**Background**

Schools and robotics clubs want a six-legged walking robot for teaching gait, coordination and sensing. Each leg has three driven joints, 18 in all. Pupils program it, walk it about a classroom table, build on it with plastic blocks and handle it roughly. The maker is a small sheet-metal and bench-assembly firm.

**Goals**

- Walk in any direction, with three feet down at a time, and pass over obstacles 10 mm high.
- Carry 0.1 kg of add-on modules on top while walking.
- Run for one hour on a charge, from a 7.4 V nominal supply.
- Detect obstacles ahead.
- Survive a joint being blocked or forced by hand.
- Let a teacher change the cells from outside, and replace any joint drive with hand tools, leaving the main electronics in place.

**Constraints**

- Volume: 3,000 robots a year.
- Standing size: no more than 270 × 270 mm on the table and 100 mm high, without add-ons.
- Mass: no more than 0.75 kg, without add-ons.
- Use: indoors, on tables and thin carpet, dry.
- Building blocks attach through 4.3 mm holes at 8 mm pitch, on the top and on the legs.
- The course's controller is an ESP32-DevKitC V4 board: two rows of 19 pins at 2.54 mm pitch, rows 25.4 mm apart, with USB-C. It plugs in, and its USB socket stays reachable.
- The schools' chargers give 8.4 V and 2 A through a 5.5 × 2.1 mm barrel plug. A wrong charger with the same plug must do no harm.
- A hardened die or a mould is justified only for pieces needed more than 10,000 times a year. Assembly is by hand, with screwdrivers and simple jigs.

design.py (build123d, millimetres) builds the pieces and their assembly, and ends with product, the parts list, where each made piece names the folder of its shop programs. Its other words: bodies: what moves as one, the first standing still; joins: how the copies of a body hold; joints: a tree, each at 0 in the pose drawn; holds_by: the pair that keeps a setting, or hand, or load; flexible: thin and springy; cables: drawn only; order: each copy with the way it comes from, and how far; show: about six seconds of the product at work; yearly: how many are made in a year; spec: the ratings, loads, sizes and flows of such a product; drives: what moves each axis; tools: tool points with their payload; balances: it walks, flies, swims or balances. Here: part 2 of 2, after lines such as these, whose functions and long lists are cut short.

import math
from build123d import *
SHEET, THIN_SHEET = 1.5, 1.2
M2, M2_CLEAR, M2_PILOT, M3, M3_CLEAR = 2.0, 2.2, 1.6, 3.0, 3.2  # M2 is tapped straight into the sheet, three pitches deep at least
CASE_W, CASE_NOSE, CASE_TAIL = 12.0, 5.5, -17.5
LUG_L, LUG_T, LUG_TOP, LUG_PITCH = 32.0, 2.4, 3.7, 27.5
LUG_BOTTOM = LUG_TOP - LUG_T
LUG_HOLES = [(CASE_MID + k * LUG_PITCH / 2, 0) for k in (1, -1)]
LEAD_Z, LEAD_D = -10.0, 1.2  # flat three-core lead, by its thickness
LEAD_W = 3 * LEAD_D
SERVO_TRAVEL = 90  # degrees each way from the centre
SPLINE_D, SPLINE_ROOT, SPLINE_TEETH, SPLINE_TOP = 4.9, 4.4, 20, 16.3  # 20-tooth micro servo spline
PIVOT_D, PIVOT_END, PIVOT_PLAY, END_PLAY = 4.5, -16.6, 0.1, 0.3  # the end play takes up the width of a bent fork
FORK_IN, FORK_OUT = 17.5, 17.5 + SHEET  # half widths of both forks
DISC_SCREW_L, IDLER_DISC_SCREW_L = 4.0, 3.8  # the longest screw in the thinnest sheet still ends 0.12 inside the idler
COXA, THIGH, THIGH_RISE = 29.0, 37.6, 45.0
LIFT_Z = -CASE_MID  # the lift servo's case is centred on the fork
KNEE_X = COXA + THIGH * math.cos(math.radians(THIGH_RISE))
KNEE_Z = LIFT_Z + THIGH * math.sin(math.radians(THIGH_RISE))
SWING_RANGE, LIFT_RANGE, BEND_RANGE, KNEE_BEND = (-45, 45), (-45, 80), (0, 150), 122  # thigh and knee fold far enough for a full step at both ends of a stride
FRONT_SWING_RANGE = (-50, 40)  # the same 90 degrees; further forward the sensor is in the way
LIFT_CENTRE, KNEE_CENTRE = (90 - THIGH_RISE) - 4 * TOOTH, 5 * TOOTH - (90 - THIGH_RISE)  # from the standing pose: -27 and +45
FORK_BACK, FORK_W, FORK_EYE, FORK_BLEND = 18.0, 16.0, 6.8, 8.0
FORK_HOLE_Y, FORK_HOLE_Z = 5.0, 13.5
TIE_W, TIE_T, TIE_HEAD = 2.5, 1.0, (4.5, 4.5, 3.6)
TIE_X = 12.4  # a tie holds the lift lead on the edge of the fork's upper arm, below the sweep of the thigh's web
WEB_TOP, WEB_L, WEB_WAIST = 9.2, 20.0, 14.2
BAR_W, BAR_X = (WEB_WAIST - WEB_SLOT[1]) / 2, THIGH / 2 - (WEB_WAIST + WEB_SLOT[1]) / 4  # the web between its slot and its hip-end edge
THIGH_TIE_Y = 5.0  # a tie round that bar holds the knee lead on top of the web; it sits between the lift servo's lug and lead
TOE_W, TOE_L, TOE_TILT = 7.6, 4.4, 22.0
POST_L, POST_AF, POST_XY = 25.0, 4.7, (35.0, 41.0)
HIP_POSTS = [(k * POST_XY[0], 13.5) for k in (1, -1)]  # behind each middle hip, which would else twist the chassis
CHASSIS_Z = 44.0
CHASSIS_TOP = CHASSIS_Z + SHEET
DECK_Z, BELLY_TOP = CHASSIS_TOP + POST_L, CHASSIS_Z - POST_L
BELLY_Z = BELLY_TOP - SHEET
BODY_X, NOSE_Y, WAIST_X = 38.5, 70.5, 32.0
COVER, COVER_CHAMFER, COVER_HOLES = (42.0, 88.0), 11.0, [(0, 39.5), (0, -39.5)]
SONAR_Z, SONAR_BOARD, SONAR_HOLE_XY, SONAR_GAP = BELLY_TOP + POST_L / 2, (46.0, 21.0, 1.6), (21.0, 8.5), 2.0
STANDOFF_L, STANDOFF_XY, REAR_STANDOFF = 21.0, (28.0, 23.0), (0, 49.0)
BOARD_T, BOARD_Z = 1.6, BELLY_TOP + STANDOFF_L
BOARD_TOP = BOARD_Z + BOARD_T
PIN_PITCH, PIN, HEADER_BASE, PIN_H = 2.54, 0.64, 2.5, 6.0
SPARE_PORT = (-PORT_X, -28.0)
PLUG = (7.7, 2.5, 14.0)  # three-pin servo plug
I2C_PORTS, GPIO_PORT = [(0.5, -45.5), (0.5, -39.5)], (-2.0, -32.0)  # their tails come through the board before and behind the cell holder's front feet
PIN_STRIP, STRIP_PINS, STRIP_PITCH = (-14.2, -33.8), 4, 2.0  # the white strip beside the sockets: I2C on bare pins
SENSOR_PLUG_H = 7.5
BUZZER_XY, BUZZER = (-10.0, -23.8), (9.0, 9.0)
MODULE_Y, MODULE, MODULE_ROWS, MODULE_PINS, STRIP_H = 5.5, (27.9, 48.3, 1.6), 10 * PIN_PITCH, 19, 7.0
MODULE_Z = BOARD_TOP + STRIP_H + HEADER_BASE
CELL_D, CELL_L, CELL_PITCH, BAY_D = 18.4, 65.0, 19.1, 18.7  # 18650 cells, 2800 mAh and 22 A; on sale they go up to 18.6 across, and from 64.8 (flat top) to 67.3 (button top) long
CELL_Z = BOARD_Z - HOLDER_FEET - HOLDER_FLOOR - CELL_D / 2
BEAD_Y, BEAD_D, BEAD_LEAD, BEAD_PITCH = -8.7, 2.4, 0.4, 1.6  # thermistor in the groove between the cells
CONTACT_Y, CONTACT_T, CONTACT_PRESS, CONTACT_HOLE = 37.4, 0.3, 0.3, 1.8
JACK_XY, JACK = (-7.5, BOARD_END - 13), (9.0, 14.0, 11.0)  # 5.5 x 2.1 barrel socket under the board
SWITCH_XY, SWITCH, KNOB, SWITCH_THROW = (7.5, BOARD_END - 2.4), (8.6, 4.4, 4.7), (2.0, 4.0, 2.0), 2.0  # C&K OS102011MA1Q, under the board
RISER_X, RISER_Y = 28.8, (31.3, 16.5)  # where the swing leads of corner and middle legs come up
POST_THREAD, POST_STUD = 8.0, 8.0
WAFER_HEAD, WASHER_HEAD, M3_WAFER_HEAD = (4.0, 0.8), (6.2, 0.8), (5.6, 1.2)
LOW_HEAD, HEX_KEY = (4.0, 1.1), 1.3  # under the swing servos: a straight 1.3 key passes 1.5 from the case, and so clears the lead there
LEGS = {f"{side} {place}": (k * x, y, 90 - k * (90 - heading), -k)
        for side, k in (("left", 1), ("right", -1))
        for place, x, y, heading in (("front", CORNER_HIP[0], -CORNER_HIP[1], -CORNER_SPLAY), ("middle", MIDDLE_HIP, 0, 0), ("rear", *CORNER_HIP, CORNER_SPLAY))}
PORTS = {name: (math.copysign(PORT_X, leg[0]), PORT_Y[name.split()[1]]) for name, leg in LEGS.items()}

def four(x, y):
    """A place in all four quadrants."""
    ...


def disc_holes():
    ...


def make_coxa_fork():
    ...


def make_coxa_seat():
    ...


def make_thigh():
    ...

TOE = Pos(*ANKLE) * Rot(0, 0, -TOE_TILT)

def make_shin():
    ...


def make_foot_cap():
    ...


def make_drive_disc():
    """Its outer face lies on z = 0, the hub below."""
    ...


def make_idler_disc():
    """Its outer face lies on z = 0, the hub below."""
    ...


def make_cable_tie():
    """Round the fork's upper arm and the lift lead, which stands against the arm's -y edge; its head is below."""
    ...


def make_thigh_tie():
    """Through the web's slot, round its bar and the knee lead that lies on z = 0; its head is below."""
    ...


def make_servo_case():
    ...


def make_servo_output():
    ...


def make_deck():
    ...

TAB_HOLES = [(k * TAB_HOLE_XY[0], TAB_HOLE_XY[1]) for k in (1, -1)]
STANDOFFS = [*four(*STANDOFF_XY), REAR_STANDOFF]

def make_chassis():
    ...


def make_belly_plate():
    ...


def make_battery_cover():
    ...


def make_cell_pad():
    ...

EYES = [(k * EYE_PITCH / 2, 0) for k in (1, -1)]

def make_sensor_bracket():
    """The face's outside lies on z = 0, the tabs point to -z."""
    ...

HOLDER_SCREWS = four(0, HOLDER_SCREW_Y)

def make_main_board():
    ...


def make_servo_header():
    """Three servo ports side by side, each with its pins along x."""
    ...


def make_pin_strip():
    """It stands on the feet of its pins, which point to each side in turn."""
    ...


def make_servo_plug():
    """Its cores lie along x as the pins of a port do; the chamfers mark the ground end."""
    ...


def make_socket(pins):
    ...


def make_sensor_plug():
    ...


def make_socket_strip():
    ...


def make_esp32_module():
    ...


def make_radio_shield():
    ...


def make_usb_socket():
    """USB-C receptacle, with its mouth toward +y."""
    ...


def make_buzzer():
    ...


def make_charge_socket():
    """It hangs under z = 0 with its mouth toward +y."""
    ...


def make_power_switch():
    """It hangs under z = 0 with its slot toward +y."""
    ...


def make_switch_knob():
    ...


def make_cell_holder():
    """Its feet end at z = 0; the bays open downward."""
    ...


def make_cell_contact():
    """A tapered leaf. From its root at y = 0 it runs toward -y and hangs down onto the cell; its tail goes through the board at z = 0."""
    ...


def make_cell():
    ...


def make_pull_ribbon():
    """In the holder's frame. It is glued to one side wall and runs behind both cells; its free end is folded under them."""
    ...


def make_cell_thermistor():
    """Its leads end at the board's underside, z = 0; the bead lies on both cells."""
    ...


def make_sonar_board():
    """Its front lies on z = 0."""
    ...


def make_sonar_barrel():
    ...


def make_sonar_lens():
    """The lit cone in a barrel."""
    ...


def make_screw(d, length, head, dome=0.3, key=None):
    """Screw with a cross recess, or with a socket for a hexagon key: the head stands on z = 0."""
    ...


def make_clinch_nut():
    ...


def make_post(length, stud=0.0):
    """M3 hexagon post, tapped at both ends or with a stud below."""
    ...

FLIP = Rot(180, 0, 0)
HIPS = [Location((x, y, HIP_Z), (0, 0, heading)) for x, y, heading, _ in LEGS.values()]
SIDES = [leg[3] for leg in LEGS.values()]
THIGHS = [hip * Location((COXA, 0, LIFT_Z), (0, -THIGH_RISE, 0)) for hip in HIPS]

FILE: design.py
SEATS = [hip * (FLIP if side < 0 else Pos()) for hip, side in zip(HIPS, SIDES)]
SHINS = [hip * Plane((KNEE_X, side * (LUG_BOTTOM - SHEET / 2) + SHEET / 2, KNEE_Z), (1, 0, 0), (0, -1, 0)).location for hip, side in zip(HIPS, SIDES)]
# Servos, three to a leg: swing, lift, knee
CASES = [place for hip, side in zip(HIPS, SIDES) for place in
         (hip, *(hip * Plane((x, 0, z), (0, 0, 1), (0, side, 0)).location for x, z in ((COXA, LIFT_Z), (KNEE_X, KNEE_Z))))]
OUTPUTS = [case * Rot(0, 0, SIDES[k // 3] * (0, LIFT_CENTRE, -KNEE_CENTRE)[k % 3]) for k, case in enumerate(CASES)]  # each turned from its centre
DISCS = [case * Rot(0, 0, THIGH_RISE if k % 3 else 0) for k, case in enumerate(CASES)]
HIP_SCREWS = [hip * Pos(*hole, LUG_BOTTOM) * FLIP for hip in HIPS for hole in LUG_HOLES]
LUG_SCREWS = [case * Pos(*hole, LUG_TOP) for k, case in enumerate(CASES) if k % 3 for hole in LUG_HOLES]
FORK_TIES = [hip * Pos(TIE_X, 0) * Rot(0, 0, 180 * (side < 0)) for hip, side in zip(HIPS, SIDES)]
THIGH_TIES = [thigh * Pos(BAR_X, -side * THIGH_TIE_Y, WEB_TOP) for thigh, side in zip(THIGHS, SIDES)]
DRIVE_SCREWS, IDLER_SCREWS = ([disc * face * Pos(0, 0, FORK_OUT) * hole for disc in DISCS for hole in disc_holes().local_locations] for face in (Pos(), FLIP))
SEAT_SCREWS = [seat * Location((FORK_BACK + SHEET, -FORK_HOLE_Y, k * FORK_HOLE_Z), (0, 90, 0)) for seat in SEATS for k in (1, -1)]
FACE = Location((0, -NOSE_Y, SONAR_Z), (90, 0, 0))
SONAR = FACE * Pos(0, 0, -THIN_SHEET - SONAR_GAP)
SONAR_SOCKET = SONAR * Pos(0, 0, -SONAR_BOARD[2]) * FLIP
BRACKET_SCREWS = [*(FACE * Pos(*p) for p in four(*SONAR_HOLE_XY)), *(Pos(*p, CHASSIS_TOP) for p in TAB_HOLES), *(Pos(*p, BELLY_Z) * FLIP for p in TAB_HOLES)]
FRAME_SCREWS = [*(Pos(*p, DECK_Z + SHEET) for p in four(*POST_XY)), *(Pos(*p, CHASSIS_TOP) for p in HIP_POSTS), *(Pos(*p, BOARD_TOP) for p in STANDOFFS),
                *(Pos(*p, BELLY_Z) * FLIP for p in STANDOFFS + four(*POST_XY) + HIP_POSTS)]
PLUGS = [Pos(x, y + (k - 1) * PIN_PITCH, BOARD_TOP + HEADER_BASE) for x, y in PORTS.values() for k in range(3)]
SWITCH_ON = Pos(SWITCH_XY[0] + SWITCH_THROW / 2, SWITCH_XY[1], BOARD_Z - SWITCH[2] / 2)
ESP32 = Pos(0, MODULE_Y, MODULE_Z)

if __name__ == "__main__":
    case, output, drive_disc, idler_disc = make_servo_case(), make_servo_output(), make_drive_disc(), make_idler_disc()
    fork, seat, thigh, shin, cap = make_coxa_fork(), make_coxa_seat(), make_thigh(), make_shin(), make_foot_cap()
    short_screw, long_screw = make_screw(M2, 4, WAFER_HEAD), make_screw(M2, 6, WAFER_HEAD)
    idler_screw, stub_screw = make_screw(M2, 4, WASHER_HEAD), make_screw(M2, IDLER_DISC_SCREW_L, WAFER_HEAD)
    frame_screw, tie, clinch_nut, pad = make_screw(M3, 6, M3_WAFER_HEAD, dome=0.6), make_cable_tie(), make_clinch_nut(), make_cell_pad()
    upper_post, lower_post, standoff = make_post(POST_L, POST_STUD), make_post(POST_L), make_post(STANDOFF_L)
    disc_screw, hip_screw, thigh_tie = make_screw(M2, DISC_SCREW_L, WAFER_HEAD), make_screw(M2, 6, LOW_HEAD, key=HEX_KEY), make_thigh_tie()
    header, plug, socket, sensor_plug, strip = make_servo_header(), make_servo_plug(), make_socket(4), make_sensor_plug(), make_socket_strip()
    barrel, lens, cell, contact = make_sonar_barrel(), make_sonar_lens(), make_cell(), make_cell_contact()
    assembly = Compound(children=[
        Location((0, 0, CHASSIS_Z)) * make_chassis(),  # Chassis-1
        Location((0, 0, DECK_Z)) * make_deck(),  # Deck-1
        Location((0, 0, BELLY_Z)) * make_belly_plate(),  # Belly plate-1
        Location((0, 0, BELLY_Z - THIN_SHEET)) * make_battery_cover(),  # Battery cover-1
        FACE * make_sensor_bracket(),  # Sensor bracket-1
        *[Pos(*p, CHASSIS_TOP) * upper_post for p in four(*POST_XY)],  # Upper post
        *[Pos(*p, BELLY_TOP) * lower_post for p in four(*POST_XY)],  # Lower post
        *[Pos(*p, BELLY_TOP) * lower_post for p in HIP_POSTS],  # Hip post
        *[Pos(*p, BELLY_TOP) * standoff for p in STANDOFFS],  # Board standoff
        *[place * fork for place in HIPS],  # Coxa fork
        *[place * seat for place in SEATS],  # Coxa seat
        *[place * thigh for place in THIGHS],  # Thigh
        *[place * shin for place in SHINS],  # Shin
        *[place * TOE * Pos(0, 0, SHEET / 2) * cap for place in SHINS],  # Foot cap
        *[place * case for place in CASES],  # Servo case
        *[place * output for place in OUTPUTS],  # Servo output
        *[place * Pos(0, 0, FORK_IN) * drive_disc for place in DISCS],  # Drive disc
        *[place * FLIP * Pos(0, 0, FORK_IN) * idler_disc for place in DISCS],  # Idler disc
        *[place * long_screw for place in LUG_SCREWS],  # Lug screw
        *[place * hip_screw for place in HIP_SCREWS],  # Hip screw
        *[place * disc_screw for place in DRIVE_SCREWS],  # Disc screw
        *[place * stub_screw for place in IDLER_SCREWS],  # Idler disc screw
        *[place * Pos(0, 0, FORK_IN) * long_screw for place in OUTPUTS],  # Output screw
        *[place * Pos(0, 0, PIVOT_END) * FLIP * idler_screw for place in CASES],  # Idler screw
        *[place * short_screw for place in SEAT_SCREWS + BRACKET_SCREWS],  # Bracket screw
        *[place * frame_screw for place in FRAME_SCREWS],  # Frame screw
        *[Pos(*p, BELLY_Z - THIN_SHEET) * FLIP * frame_screw for p in COVER_HOLES],  # Cover screw
        *[Pos(*p, BELLY_TOP) * clinch_nut for p in COVER_HOLES],  # Cover nut
        *[Pos(k * CELL_PITCH / 2, 0, BELLY_Z) * pad for k in (1, -1)],  # Cell pad
        *[place * tie for place in FORK_TIES],  # Cable tie
        *[place * thigh_tie for place in THIGH_TIES],  # Thigh tie
        SONAR * make_sonar_board(),  # Sonar board-1
        *[SONAR * Pos(*p) * barrel for p in EYES],  # Sonar barrel
        *[SONAR * Pos(*p) * lens for p in EYES],  # Sonar lens
        SONAR_SOCKET * socket,  # Sonar socket-1
        Location((0, 0, BOARD_Z)) * make_main_board(),  # Main board-1
        *[Pos(*p, BOARD_TOP) * header for p in (*PORTS.values(), SPARE_PORT)],  # Servo header
        *[place * plug for place in PLUGS],  # Servo plug
        *[Pos(*p, BOARD_TOP) * socket for p in I2C_PORTS],  # I2C socket
        Location((*GPIO_PORT, BOARD_TOP)) * make_socket(6),  # GPIO socket-1
        Location((*PIN_STRIP, BOARD_TOP)) * make_pin_strip(),  # Pin strip-1
        *[place * sensor_plug for place in (SONAR_SOCKET, Pos(*I2C_PORTS[0], BOARD_TOP))],  # Sensor plug
        Location((*BUZZER_XY, BOARD_TOP)) * make_buzzer(),  # Buzzer-1
        Location((*JACK_XY, BOARD_Z)) * make_charge_socket(),  # Charge socket-1
        Location((*SWITCH_XY, BOARD_Z)) * make_power_switch(),  # Power switch-1
        SWITCH_ON * make_switch_knob(),  # Switch knob-1
        *[Pos(k * MODULE_ROWS / 2, MODULE_Y, BOARD_TOP) * strip for k in (1, -1)],  # Socket strip
        ESP32 * make_esp32_module(),  # ESP32 module-1
        ESP32 * make_radio_shield(),  # Radio shield-1
        ESP32 * make_usb_socket(),  # USB socket-1
        Location((0, 0, BOARD_Z)) * make_cell_holder(),  # Cell holder-1
        *[Location((x, y, BOARD_Z), (0, 0, 180 * (y < 0))) * contact for x, y in four(CELL_PITCH / 2, CONTACT_Y)],  # Cell contact
        *[Pos(*p, BOARD_TOP) * long_screw for p in HOLDER_SCREWS],  # Holder screw
        Location((0, 0, BOARD_Z)) * make_pull_ribbon(),  # Pull ribbon-1
        Location((0, BEAD_Y, BOARD_Z)) * make_cell_thermistor(),  # Cell thermistor-1
        *[Location((k * CELL_PITCH / 2, -k * CELL_L / 2, CELL_Z), (-k * 90, 0, 0)) * cell for k in (1, -1)],  # Cell
    ])

# ---------------------------------------------------------------- product


def at(place, x=0, y=0, z=0):
    return [round(v, 3) for v in (place * Pos(x, y, z)).position]


def way(place, x=0, y=0, z=1):
    return [round(v, 6) for v in ((place * Pos(x, y, z)).position - place.position).normalized()]


def copies(name, first, count=1):
    """Copies of a piece, counted from 0."""
    return [f"{name}-{first + k + 1}" for k in range(count)]


def thread(d, start, end, male=False, forming=False):
    return {"male": male, "d": d, "pitch": {M2: 0.4, M3: 0.5}[d] * (-1 if forming else 1), "from": list(start), "to": list(end)}


def screw(name, length, grams, forming=False, d=M2, finish="blackened steel"):
    return {"bought": name, "material": "cold-heading steel C10C", "finish": finish, "grams": grams,
            "threads": [thread(d, (0, 0, 0), (0, 0, -length), True, forming)]}


def post(name, length, grams, stud=0.0):
    lower = thread(M3, (0, 0, 0), (0, 0, -stud), True) if stud else thread(M3, (0, 0, 0), (0, 0, POST_THREAD))
    return {"bought": name, "material": "PA6", "finish": "black plastic", "grams": grams,
            "threads": [thread(M3, (0, 0, length), (0, 0, length - POST_THREAD)), lower]}


def anodised(folder, grade):
    return {"folder": folder, "material": f"aluminium {grade}", "finish": "#3a3a3c anodised aluminium"}


def put(names, source, travel):
    return {"put": names, "from": source, "travel": travel}


def lug_screws(k):
    """The screws in the nose lug and the tail lug of servo k."""
    leg, axis = divmod(k, 3)
    return copies("Lug screw", 4 * leg + 2 * (axis - 1), 2) if axis else copies("Hip screw", 2 * leg, 2)


def fixed_side(k):
    """What stays with the case of servo k."""
    return [*copies("Servo case", k), *lug_screws(k), *copies("Idler screw", k)]


def driven_side(k):
    """What turns with the output of servo k."""
    return [*copies("Servo output", k), *copies("Drive disc", k), *copies("Idler disc", k), *copies("Output screw", k),
            *copies("Disc screw", 4 * k, 4), *copies("Idler disc screw", 4 * k, 4)]


def fit_servo(k, source, travel):
    """The servo and both its discs. The output is held at its centre (1500 us) while the drive disc goes on; the idler is made captive at once.
    A swing servo's lead is laid down along the case: the nose screw comes in from the side above it, and the key passes outside it."""
    nose, tail = lug_screws(k)
    screws = [put([nose, tail], way(CASES[k]), 20)] if k % 3 else [
        {"put": [nose], "path": [[0, 0, -6.5], [15 * v for v in way(CASES[k], 1, 0, 0)]]}, put([tail], BELOW, 20)]
    return [put([*copies("Servo case", k), *copies("Servo output", k)], source, travel), *screws, put(copies("Drive disc", k), way(CASES[k]), 15),
            put(copies("Idler disc", k), way(CASES[k], z=-1), 15), put(copies("Idler screw", k), way(CASES[k], z=-1), 15)]


def screw_fork(k):
    """A jig holds link and idler at the servo's centre while the screws are started: the fork straight out, the thigh 18 degrees above level (LIFT_CENTRE),
    the knee servo square to the thigh (KNEE_CENTRE). The driver stops at 0.06 N m in a disc."""
    return [put([*copies("Disc screw", 4 * k, 4), *copies("Output screw", k)], way(CASES[k]), 15),
            put(copies("Idler disc screw", 4 * k, 4), way(CASES[k], z=-1), 15)]


def leg_order(i, name):
    out, swing, lift, knee = way(HIPS[i], 1, 0, 0), 3 * i, 3 * i + 1, 3 * i + 2
    shin = [{"put": copies("Shin", i)}, put(copies("Foot cap", i), way(SHINS[i] * TOE, 0, -1, 0), 15), *fit_servo(knee, way(HIPS[i], -1, 0, 0), 20)]
    leg = [{"put": copies("Coxa fork", i)}, put(copies("Coxa seat", i), out, 20), put(copies("Bracket screw", 2 * i, 2), out, 25), *fit_servo(lift, out, 20),
           put(copies("Thigh", i), way(THIGHS[i]), 40), *screw_fork(lift),
           {"group": f"{name} shin", "steps": shin}, put([f"@{name} shin"], out, 40), *screw_fork(knee)]
    return [{"group": f"{name} leg", "steps": leg}, put([f"@{name} leg"], out, 40), *screw_fork(swing),
            {"put": [*copies("Cable tie", i), *copies("Thigh tie", i)], "in_place": "tied"}]


def station(body, place, point, heading):
    return [body, at(place, *point), way(place, *heading)]


def lead(*stations, d=LEAD_D):
    return {"d": d, "finish": "black rubber", "through": list(stations)}


def into_plug(start, k, rise=6.0):
    """From start under the deck in a bow down into servo plug k."""
    top = Vector(at(PLUGS[k], z=PLUG[2]))
    level = Vector(top.X - start[0], top.Y - start[1]).normalized()
    crown = top - level * min(rise, math.dist(start[:2], (top.X, top.Y)) / 2) + Vector(0, 0, rise)
    return [station("body", Pos(), crown, level), station("body", Pos(), top, BELOW)]


def leg_leads(i, name):
    """The three leads of a leg, each from its servo's outlet to its plug."""
    hip, thigh, (x, y, _, side) = HIPS[i], THIGHS[i], LEGS[name]
    outlet = (CASE_NOSE - 1, 0, LEAD_Z), (1, 0, 0)
    back = -side  # the idler side of the leg
    flank = side if y > 0 else back  # the swing lead keeps to the side of the nearest post
    riser, inward = (math.copysign(RISER_X, x), math.copysign(RISER_Y[0], y) if y else RISER_Y[1]), -12 if y else -6
    first, second, third = (3 * i + k for k in ((2, 1, 0) if y >= 0 else (0, 1, 2)))
    # The swing lead turns aside at its outlet, out of the way of the hip screw's key.
    swing = [station("body", hip, outlet[0], (1, flank * 0.4, 0)), station("body", hip, (CASE_NOSE + 1.3, flank * LEAD_W, LEAD_Z), (0, flank, 0)),
             station("body", hip, (CASE_NOSE - 3, flank * 9, LEAD_Z), (-1, 0, 0)), station("body", hip, (inward, flank * 9, LEAD_Z), (-1, 0, 0)),
             station("body", Pos(), (*riser, BOARD_Z), ABOVE), station("body", Pos(), (*riser, BOARD_TOP + HEADER_BASE + PLUG[2]), ABOVE), *into_plug(riser, first)]

    def over_hip(k, plug, rise):
        """Over the swing axis, on side k, in a hump that leaves room for the swing."""
        return [station("body", hip, (-1, k * 3, FORK_OUT + 7), (-1, -k * 0.3, 0)), *into_plug(at(hip, inward, k * 3), plug, rise)]

    # The lift lead stays below the sweep of the thigh's web: it bends straight back from its outlet to the tie on the edge of the fork.
    edge, tied = back * (FORK_W + LEAD_D) / 2, (FORK_IN + FORK_OUT) / 2
    lift = [station(f"{name} coxa", CASES[3 * i + 1], *outlet), station(f"{name} coxa", hip, (COXA - 4.5, side * LEAD_Z, LIFT_Z + 9), (-1, 0, 0)),
            *(station(f"{name} coxa", hip, (TIE_X + end * TIE_W / 2, edge, tied), (-1, 0, 0)) for end in (1, -1)),
            station(f"{name} coxa", hip, (TIE_X - 5, edge, tied + 1.6), (-1, 0, 1)), *over_hip(back, second, 7)]
    # The knee lead stays outside that sweep: a bow over the knee, the tie on top of the web, and a free arch to the body that pays out what lift and swing need.
    knee = [station(f"{name} shin", CASES[3 * i + 2], *outlet), station(f"{name} shin", hip, (KNEE_X, back * 9, KNEE_Z + 8), (-0.1, side * 0.7, 1)),
            station(f"{name} thigh", thigh, (31, back * 7, 23), (-1, back * 0.9, 0.4)), station(f"{name} thigh", thigh, (23, back * 13, 17), (-1, 0, -1)),
            *(station(f"{name} thigh", THIGH_TIES[i], (0, end * TIE_W / 2, LEAD_D / 2), (0, side, 0)) for end in (back, side)),
            station(f"{name} thigh", thigh, (21, side * 7, 14), (0.5, side, 0)), station(f"{name} coxa", hip, (18, side * 21, 25), (-1, side * 0.2, -0.7)), *over_hip(side, third, 8)]
    return [lead(*swing), lead(*lift), lead(*knee)]


def sensor_lead():
    """From the sensor's plug between board and chassis, and in a bow into the first I2C port."""
    x, y = I2C_PORTS[0]
    gap, top, side = (BOARD_TOP + CHASSIS_Z) / 2, BOARD_TOP + SENSOR_PLUG_H, x - 10
    return lead(station("body", SONAR_SOCKET, (0, 0, SENSOR_PLUG_H), ABOVE), station("body", Pos(), (-2, -53.5, SONAR_Z + 5), ABOVE),
                station("body", Pos(), (side + 2, -49, gap), (-0.5, 1, 0.2)), station("body", Pos(), (side, y + 4, top), ABOVE),
                station("body", Pos(), (x - 5, y + 1, top + 5), (1, -0.2, 0)), station("body", Pos(), (x, y, top), BELOW))


ABOVE, BELOW, AHEAD, BEHIND = [0, 0, 1], [0, 0, -1], [0, -1, 0], [0, 1, 0]
SERVO = f"HPD-0127 double-shaft PWM micro servo, {2 * SERVO_TRAVEL} degrees from 500 to 2500 us, 6 to 8.4 V, 0.26 N m and 1 A stalled at 7.4 V, with slip clutch"
SERVO_RATING = {"rated": 0.13, "peak": 0.26, "speed": 600}
CLUTCH_SLIP = 0.35  # N m
SONAR_UNIT = "ultrasonic ranging module with RGB lights, I2C, 5 V 0.05 A"
ESP32_UNIT = "ESP32-DevKitC V4 board with ESP32-WROOM-32E and USB-C, 38 pins, 5 V 0.25 A"
HOLDER_UNIT = "board-mount holder for two 18650 cells, flat or button top, 77.7 x 40.2, leaf contacts with 2.2 mm of travel, 10 A lasting, 20 A for 10 s"
TIE = {"bought": "cable tie 2.5 x 100, trimmed", "material": "PA6", "finish": "black plastic", "flexible": True}
SWITCH_UNIT = "right-angle slide switch OS102011MA1Q, 12 V 0.1 A"
BLACK_NICKEL = "#707072 steel"
AXES = ("swing", "lift", "knee")
STRIDE, STEP_HEIGHT = 30.0, 12.0
TUCK = 6.0
PAYLOAD = 100  # grams of add-on modules
TRIPODS = (("left front", "right middle", "left rear"), ("right front", "left middle", "right rear"))


def reach(name, ahead, up, inward=0):
    """Swing, lift and knee that move a foot straight ahead, up and toward its hip from where it stands."""
    _, _, heading, side = LEGS[name]
    shin = (TOE * Pos(0, -TOE_L)).position
    foot = Vector(KNEE_X + shin.X - inward, 0) + Vector(0, -ahead).rotate(Axis.Z, -heading)
    span = Vector(foot.length - COXA, KNEE_Z + shin.Y + up - LIFT_Z)
    rise = math.atan2(span.Y, span.X) + math.acos((THIGH ** 2 + span.length ** 2 - shin.length ** 2) / (2 * THIGH * span.length))
    bend = math.acos((span.length ** 2 - THIGH ** 2 - shin.length ** 2) / (2 * THIGH * shin.length))
    rest = THIGH_RISE - math.degrees(math.atan2(shin.Y, shin.X))
    return side * math.degrees(math.atan2(foot.Y, foot.X)), math.degrees(rise) - THIGH_RISE, rest - math.degrees(bend)


def pose(legs, seconds):
    return {"move": {f"{name} {axis}": round(angle, 1) for name, angles in legs.items() for axis, angle in zip(AXES, angles)}, "seconds": seconds}


def stride(raised, up, ahead):
    """One tripod is lifted and carried forward while the feet of the other push straight back."""
    return pose({name: reach(name, *((ahead, up) if name in TRIPODS[raised] else (-ahead, 0)), TUCK * ("middle" in name)) for name in LEGS}, 0.2)


def step(raised, start, end):
    """Lift, carry and set down."""
    return [stride(raised, STEP_HEIGHT, start), stride(raised, STEP_HEIGHT, end), stride(raised, 0, end)]


def set_middle_feet(inward):
    return [pose({name: reach(name, 0, up, inward) for name in LEGS if "middle" in name}, 0.2) for up in (STEP_HEIGHT, 0)]


product = {
    "name": "Desktop hexapod robot with 18 servos",
    "yearly": 3000,
    "pieces": {
        "Chassis": anodised("chassis", "6061-T6"),
        "Deck": anodised("deck", "6061-T6"),
        "Belly plate": anodised("belly_plate", "6061-T6"),

        "Battery cover": anodised("battery_cover", "6061-T6"),
        "Sensor bracket": anodised("sensor_bracket", "5052-H32"),
        "Coxa fork": anodised("coxa_fork", "5052-H32"),
        "Coxa seat": anodised("coxa_seat", "5052-H32"),
        "Thigh": anodised("thigh", "5052-H32"),
        "Shin": anodised("shin", "5052-H32"),
        "Foot cap": {"folder": "foot_cap", "material": "silicone", "finish": "#38383a rubber"},
        "Cell pad": {"folder": "cell_pad", "material": "foam", "finish": "black foam"},
        "Drive disc": {"folder": "drive_disc", "material": "PA6", "finish": "black plastic"},
        "Idler disc": {"folder": "idler_disc", "material": "acetal (POM)", "finish": "black plastic"},
        "Main board": {"folder": "main_board", "material": "FR4", "finish": "black plastic"},
        "Servo case": {"bought": SERVO, "material": "PA6", "finish": "#242426 plastic", "grams": 12,
                       "threads": [thread(M2, (0, 0, PIVOT_END), (0, 0, PIVOT_END + 5))]},
        "Servo output": {"bought": SERVO, "material": "brass C360", "finish": "brass", "grams": 1,
                         "threads": [thread(M2, (0, 0, SPLINE_TOP), (0, 0, SPLINE_TOP - 6))]},
        "Lug screw": screw("wafer head screw M2x6, cross recess, locking patch", 6, 0.18),
        "Hip screw": screw("low head screw M2x6, hexagon socket 1.3, locking patch", 6, 0.22),
        "Output screw": screw("wafer head screw M2x6, cross recess, locking patch", 6, 0.18),
        "Bracket screw": screw("wafer head screw M2x4, cross recess, locking patch", 4, 0.14),
        "Idler screw": screw("washer head screw M2x4, cross recess, locking patch", 4, 0.25),
        "Disc screw": screw("wafer head thread-forming screw M2x4, flat end, cross recess", DISC_SCREW_L, 0.14, forming=True, finish=BLACK_NICKEL),
        "Idler disc screw": screw("wafer head thread-forming screw M2x3.8, length +0 -0.2, flat end, cross recess", IDLER_DISC_SCREW_L, 0.13, forming=True, finish=BLACK_NICKEL),
        "Holder screw": screw("wafer head thread-forming screw M2x6, cross recess", 6, 0.17, forming=True),
        "Frame screw": screw("wafer head screw M3x6, cross recess", 6, 0.46, d=M3, finish=BLACK_NICKEL),
        "Cover screw": screw("wafer head screw M3x6, cross recess", 6, 0.46, d=M3, finish=BLACK_NICKEL),
        "Cover nut": {"bought": "CLINCH M3"},
        "Cable tie": {**TIE, "grams": 0.17},
        "Thigh tie": {**TIE, "grams": 0.12},
        "Upper post": post("nylon hexagon post M3x25+8, male-female", POST_L, 0.6, POST_STUD),
        "Lower post": post("nylon hexagon post M3x25, female-female", POST_L, 0.5),
        "Hip post": {**post("aluminium hexagon post M3x25, female-female", POST_L, 1.0), "material": "aluminium 6061-T6", "finish": "#3a3a3c anodised aluminium"},
        "Board standoff": post("nylon hexagon post M3x21, female-female", STANDOFF_L, 0.4),
        "Sonar board": {"bought": SONAR_UNIT, "material": "FR4", "finish": "black plastic", "grams": 4,
                        "threads": [thread(M2, (*p, SONAR_GAP), (*p, -SONAR_BOARD[2])) for p in four(*SONAR_HOLE_XY)]},
        "Sonar barrel": {"bought": SONAR_UNIT, "material": "aluminium 6061-T6", "finish": "#8a8782 aluminium", "grams": 1.5},
        "Sonar lens": {"bought": SONAR_UNIT, "material": "PC", "finish": "#7f8cff plastic", "grams": 0.5},
        "Sonar socket": {"bought": SONAR_UNIT, "material": "PA6", "finish": "white plastic", "grams": 0.3},
        "ESP32 module": {"bought": ESP32_UNIT, "material": "FR4", "finish": "black plastic", "grams": 7},
        "Radio shield": {"bought": ESP32_UNIT, "material": "nickel silver", "finish": "nickel", "grams": 1},
        "USB socket": {"bought": ESP32_UNIT, "material": "stainless steel 304", "finish": "stainless steel", "grams": 0.6},
        "Socket strip": {"bought": "socket strip 1x19, 2.54 mm pitch, 7 high", "material": "PBT-GF30", "finish": "black plastic", "grams": 1.2},
        "Servo header": {"bought": "pin header 3x3, 2.54 mm pitch, 3 A", "material": "brass C260", "finish": "nickel", "grams": 0.5},
        "Servo plug": {"bought": "servo plug, three pins at 2.54 mm, 3 A", "material": "PA6", "finish": "black plastic", "grams": 0.3},
        "I2C socket": {"bought": "Molex 5267 socket, 4 pins", "material": "PA6", "finish": "white plastic", "grams": 0.3},
        "GPIO socket": {"bought": "Molex 5267 socket, 6 pins", "material": "PA6", "finish": "white plastic", "grams": 0.4},
        "Pin strip": {"bought": "surface-mount pin header 1x4, 2 mm pitch, white", "material": "PA6", "finish": "white plastic", "grams": 0.2},
        "Sensor plug": {"bought": "Molex 5264 plug, 4 pins", "material": "PA6", "finish": "white plastic", "grams": 0.3},
        "Buzzer": {"bought": "magnetic buzzer 9 mm, 5 V 0.03 A", "material": "PBT-GF30", "finish": "black plastic", "grams": 0.9},
        "Charge socket": {"bought": "barrel socket 5.5 x 2.1 for boards, 8.4 V 2 A", "material": "PBT-GF30", "finish": "black plastic", "grams": 1.5},
        "Power switch": {"bought": SWITCH_UNIT, "material": "steel DC01", "finish": "nickel", "grams": 0.5},
        "Switch knob": {"bought": SWITCH_UNIT, "material": "PA6", "finish": "black plastic", "grams": 0.05},
        "Cell thermistor": {"bought": "NTC bead thermistor 100k B3950 on insulated leads", "material": "bakelite", "finish": "black plastic", "grams": 0.05},
        "Pull ribbon": {"bought": "polyester ribbon 12 x 0.2, cut to 90", "material": "fabric", "finish": "black fabric", "grams": 0.15, "flexible": True},
        "Cell holder": {"bought": HOLDER_UNIT, "material": "PA6", "finish": "black plastic", "grams": 10},
        "Cell contact": {"bought": HOLDER_UNIT, "material": "phosphor bronze", "finish": "nickel", "grams": 0.5, "flexible": True},
        "Cell": {"bought": "CELL 18650", "finish": "blue plastic", "grams": 47},
    },
    "bodies": {"body": ["Chassis-1"], "knob": ["Switch knob-1"], **{f"{name} {link}": members for i, name in enumerate(LEGS) for link, members in (
        ("coxa", [*copies("Coxa fork", i), *copies("Coxa seat", i), *copies("Bracket screw", 2 * i, 2), *copies("Cable tie", i), *driven_side(3 * i), *fixed_side(3 * i + 1)]),
        ("thigh", [*copies("Thigh", i), *copies("Thigh tie", i), *driven_side(3 * i + 1), *driven_side(3 * i + 2)]),
        ("shin", [*copies("Shin", i), *copies("Foot cap", i), *fixed_side(3 * i + 2)]))}},
    "joins": [
        *([f"Foot cap-{i}", f"Shin-{i}", "press"] for i in range(1, 7)),  # stretched over the toe and into its notches
        *([f"Cable tie-{i}", f"Coxa fork-{i}", "tie"] for i in range(1, 7)),
        *([f"Thigh tie-{i}", f"Thigh-{i}", "tie"] for i in range(1, 7)),
        *([pad, "Battery cover-1", "glue"] for pad in copies("Cell pad", 0, 2)), ["Pull ribbon-1", "Cell holder-1", "glue"],
        *([nut, "Belly plate-1", "press"] for nut in copies("Cover nut", 0, 2)),  # the sheet flows into the nut's undercut, which is left off
        # The pin strip is reflowed. Servo headers, sockets, switch and buzzer are soldered through the board; their tails, clipped to 1.2, are left off
        *([part, "Main board-1", "solder"] for part in (*copies("Servo header", 0, 7), *copies("I2C socket", 0, 2), "GPIO socket-1", "Pin strip-1", "Buzzer-1",
                                                         "Charge socket-1", "Power switch-1", "Cell thermistor-1", *copies("Socket strip", 0, 2), *copies("Cell contact", 0, 4))),
        # Plugs and the core board are held by their sprung contacts and come off by hand
        *([f"Servo plug-{k + 1}", f"Servo header-{k // 3 + 1}", "press"] for k in range(18)),
        *([part, "ESP32 module-1", "solder"] for part in ("Radio shield-1", "USB socket-1")),
        *(["ESP32 module-1", part, "press"] for part in copies("Socket strip", 0, 2)),
        ["Sensor plug-1", "Sonar socket-1", "press"], ["Sensor plug-2", "I2C socket-1", "press"],
    ],
    # Positive angles swing a leg forward, raise the thigh and stretch the knee. The limits are the controller's;
    # it also stretches the knee as the thigh goes down, where a folded shin would meet the coxa seat.
    "joints": [joint for i, (name, hip, side) in enumerate(zip(LEGS, HIPS, SIDES)) for joint in (
        {"name": f"{name} swing", "type": "hinge", "on": "body", "moves": f"{name} coxa", "at": at(hip), "axis": [0, 0, side],
         "range": list(FRONT_SWING_RANGE if "front" in name else SWING_RANGE)},
        {"name": f"{name} lift", "type": "hinge", "on": f"{name} coxa", "moves": f"{name} thigh", "at": at(THIGHS[i]), "axis": way(hip, 0, -1, 0),
         "range": [angle - THIGH_RISE for angle in LIFT_RANGE]},
        {"name": f"{name} knee", "type": "hinge", "on": f"{name} thigh", "moves": f"{name} shin", "at": at(THIGHS[i], THIGH), "axis": way(hip, 0, -1, 0),
         "range": [KNEE_BEND - angle for angle in reversed(BEND_RANGE)]})] + [
        {"name": "power switch", "type": "slide", "on": "body", "moves": "knob", "at": at(SWITCH_ON), "axis": [-1, 0, 0], "range": [0, SWITCH_THROW],
         "holds_by": ["Power switch-1", "Switch knob-1"]}],
    "drives": [{"joint": f"{name} {axis}", "by": [*copies("Servo case", 3 * i + k), *copies("Servo output", 3 * i + k)], **SERVO_RATING}
               for i, name in enumerate(LEGS) for k, axis in enumerate(AXES)],
    "tools": [{"on": "Deck-1", "at": [0, 0, DECK_Z + SHEET], "payload_kg": PAYLOAD / 1000}],
    "balances": True,
    # Rails: the cells give 7.4 V (6 to 8.4) through their protection, a 20 A fuse and the main transistor, which the power switch at the tail turns off with every drive.
    #   A second 20 A fuse is the link between the cells, so it also opens if something bridges the holder's tails. Cells put in backwards leave the protection open.
    #   Servo rails, one a side: the cells' own voltage, with no converter to limit or drop out, each through a resettable fuse that holds 4 A and passes 9 A for over 10 s.
    #   All 18 servos starting or stalled ask 18 A, which cells (22 A), holder, transistors and copper bear. The protection cuts a short at 21 A and resets itself;
    #   the 20 A fuse opens only if that fails.
    #   Walking takes 2.3 A on average (lift servos 1.0, knees 0.4, running losses 0.65, logic 0.25) and standing 1.7 A: 2.8 Ah last 73 and 99 minutes.
    #   5 V, 2 A from a step-down converter: 0.33 A for ESP32, sensor and buzzer, the rest for modules on the I2C and GPIO ports. 3.3 V for gyro, microphone and pulse drivers.
    #   The charge socket takes 8.4 V, 2 A from a constant-current, constant-voltage charger, ahead of the switch. The inlet closes only after the unloaded supply has stayed
    #   between 5.5 and 8.63 V for 2.5 s; it opens outside that, on a reversed supply, when the thermistor on the cells passes 45 C,
    #   and when a two-cell detector finds either cell at 4.23 V (within 0.02), until that cell is below 4.1 V again. Behind it an ideal diode keeps
    #   the cells' voltage off the socket and the sensing, so nothing flows back; then comes a resettable 2.6 A fuse. A balancer keeps the two cells level.
    # Each servo holds its own motor driver and potentiometer; a flat three-core lead (pulse, supply, ground; 1 A stalled) joins it to its port.
    #   A PCA9685 on each side gives the pulses, each through 1 k, so that a plug put on backwards harms nothing.
    # The ultrasonic sensor hangs on the first I2C port by a flat four-core lead (5 V, ground, SDA, SCL).
    "cables": [*(cable for i, name in enumerate(LEGS) for cable in leg_leads(i, name)), sensor_lead()],
    "order": [
        {"put": ["Chassis-1"]},
        *(step for i in range(len(LEGS)) for step in fit_servo(3 * i, BELOW, 30)),
        {"group": "sensor", "steps": [
            {"put": ["Sensor bracket-1"]},
            put(["Sonar board-1", *copies("Sonar barrel", 0, 2), *copies("Sonar lens", 0, 2), "Sonar socket-1"], BEHIND, 25),
            put(copies("Bracket screw", 12, 4), AHEAD, 15), put(["Sensor plug-1"], BEHIND, 15)]},
        put(["@sensor"], BELOW, 30), put(copies("Bracket screw", 16, 2), ABOVE, 15),
        *(step for i, name in enumerate(LEGS) for step in leg_order(i, name)),
        put(copies("Upper post", 0, 4), ABOVE, 30), put([*copies("Lower post", 0, 4), *copies("Hip post", 0, 2)], BELOW, 30), put(copies("Frame screw", 4, 2), ABOVE, 15),
        {"group": "belly", "steps": [
            {"put": ["Main board-1"]},
            put([*copies("Servo header", 0, 7), *copies("I2C socket", 0, 2), "GPIO socket-1", "Pin strip-1", "Buzzer-1", *copies("Socket strip", 0, 2)], ABOVE, 15),
            put(["Charge socket-1", "Power switch-1", "Switch knob-1", "Cell thermistor-1"], BELOW, 15),
            put(["Cell holder-1", *copies("Cell contact", 0, 4)], BELOW, 20), put(copies("Holder screw", 0, 2), ABOVE, 15), put(["Pull ribbon-1"], BELOW, 25),
            put(copies("Board standoff", 0, 5), BELOW, 25), put(copies("Frame screw", 6, 5), ABOVE, 15),
            {"group": "plate", "steps": [{"put": ["Belly plate-1"]}, put(copies("Cover nut", 0, 2), ABOVE, 10)]},
            put(["@plate"], BELOW, 20), put(copies("Frame screw", 11, 5), BELOW, 15)]},
        put(["@belly"], BELOW, 40), put([*copies("Frame screw", 16, 6), *copies("Bracket screw", 18, 2)], BELOW, 15),
        put(["ESP32 module-1", "Radio shield-1", "USB socket-1"], ABOVE, 25),
        *(put([f"Servo plug-{3 * i + k + 1}" for i in range(len(LEGS))], ABOVE, 25) for k in range(3)), put(["Sensor plug-2"], ABOVE, 20),
        put(["Deck-1"], ABOVE, 20), put(copies("Frame screw", 0, 4), ABOVE, 15),
        put(copies("Cell", 0, 2), BELOW, 25),
        {"group": "cover", "steps": [{"put": ["Battery cover-1"]}, put(copies("Cell pad", 0, 2), ABOVE, 10)]},
        put(["@cover"], BELOW, 10), put(copies("Cover screw", 0, 2), BELOW, 10),
    ],
    "show": [
        *set_middle_feet(TUCK),
        *step(0, 0, STRIDE / 2), *step(1, -STRIDE / 2, STRIDE / 2), *step(0, -STRIDE / 2, STRIDE / 2), *step(1, -STRIDE / 2, 0),
        *set_middle_feet(0),
        *(pose({name: angles}, 0.4) for name in ("left front", "right front") for angles in ((0, 20, 95), (-25, 20, 95), (22, 20, 60), (0, 0, 0))),
    ],
    "spec": {"grams": 580, "size": [240, 234, 84], "volts": 7.4, "run_hours": 1,
             # The clutches let no more than this into a leg.
             "loads": [{"joint": f"left middle {axis}", "newton_metres": CLUTCH_SLIP} for axis in AXES]},
}
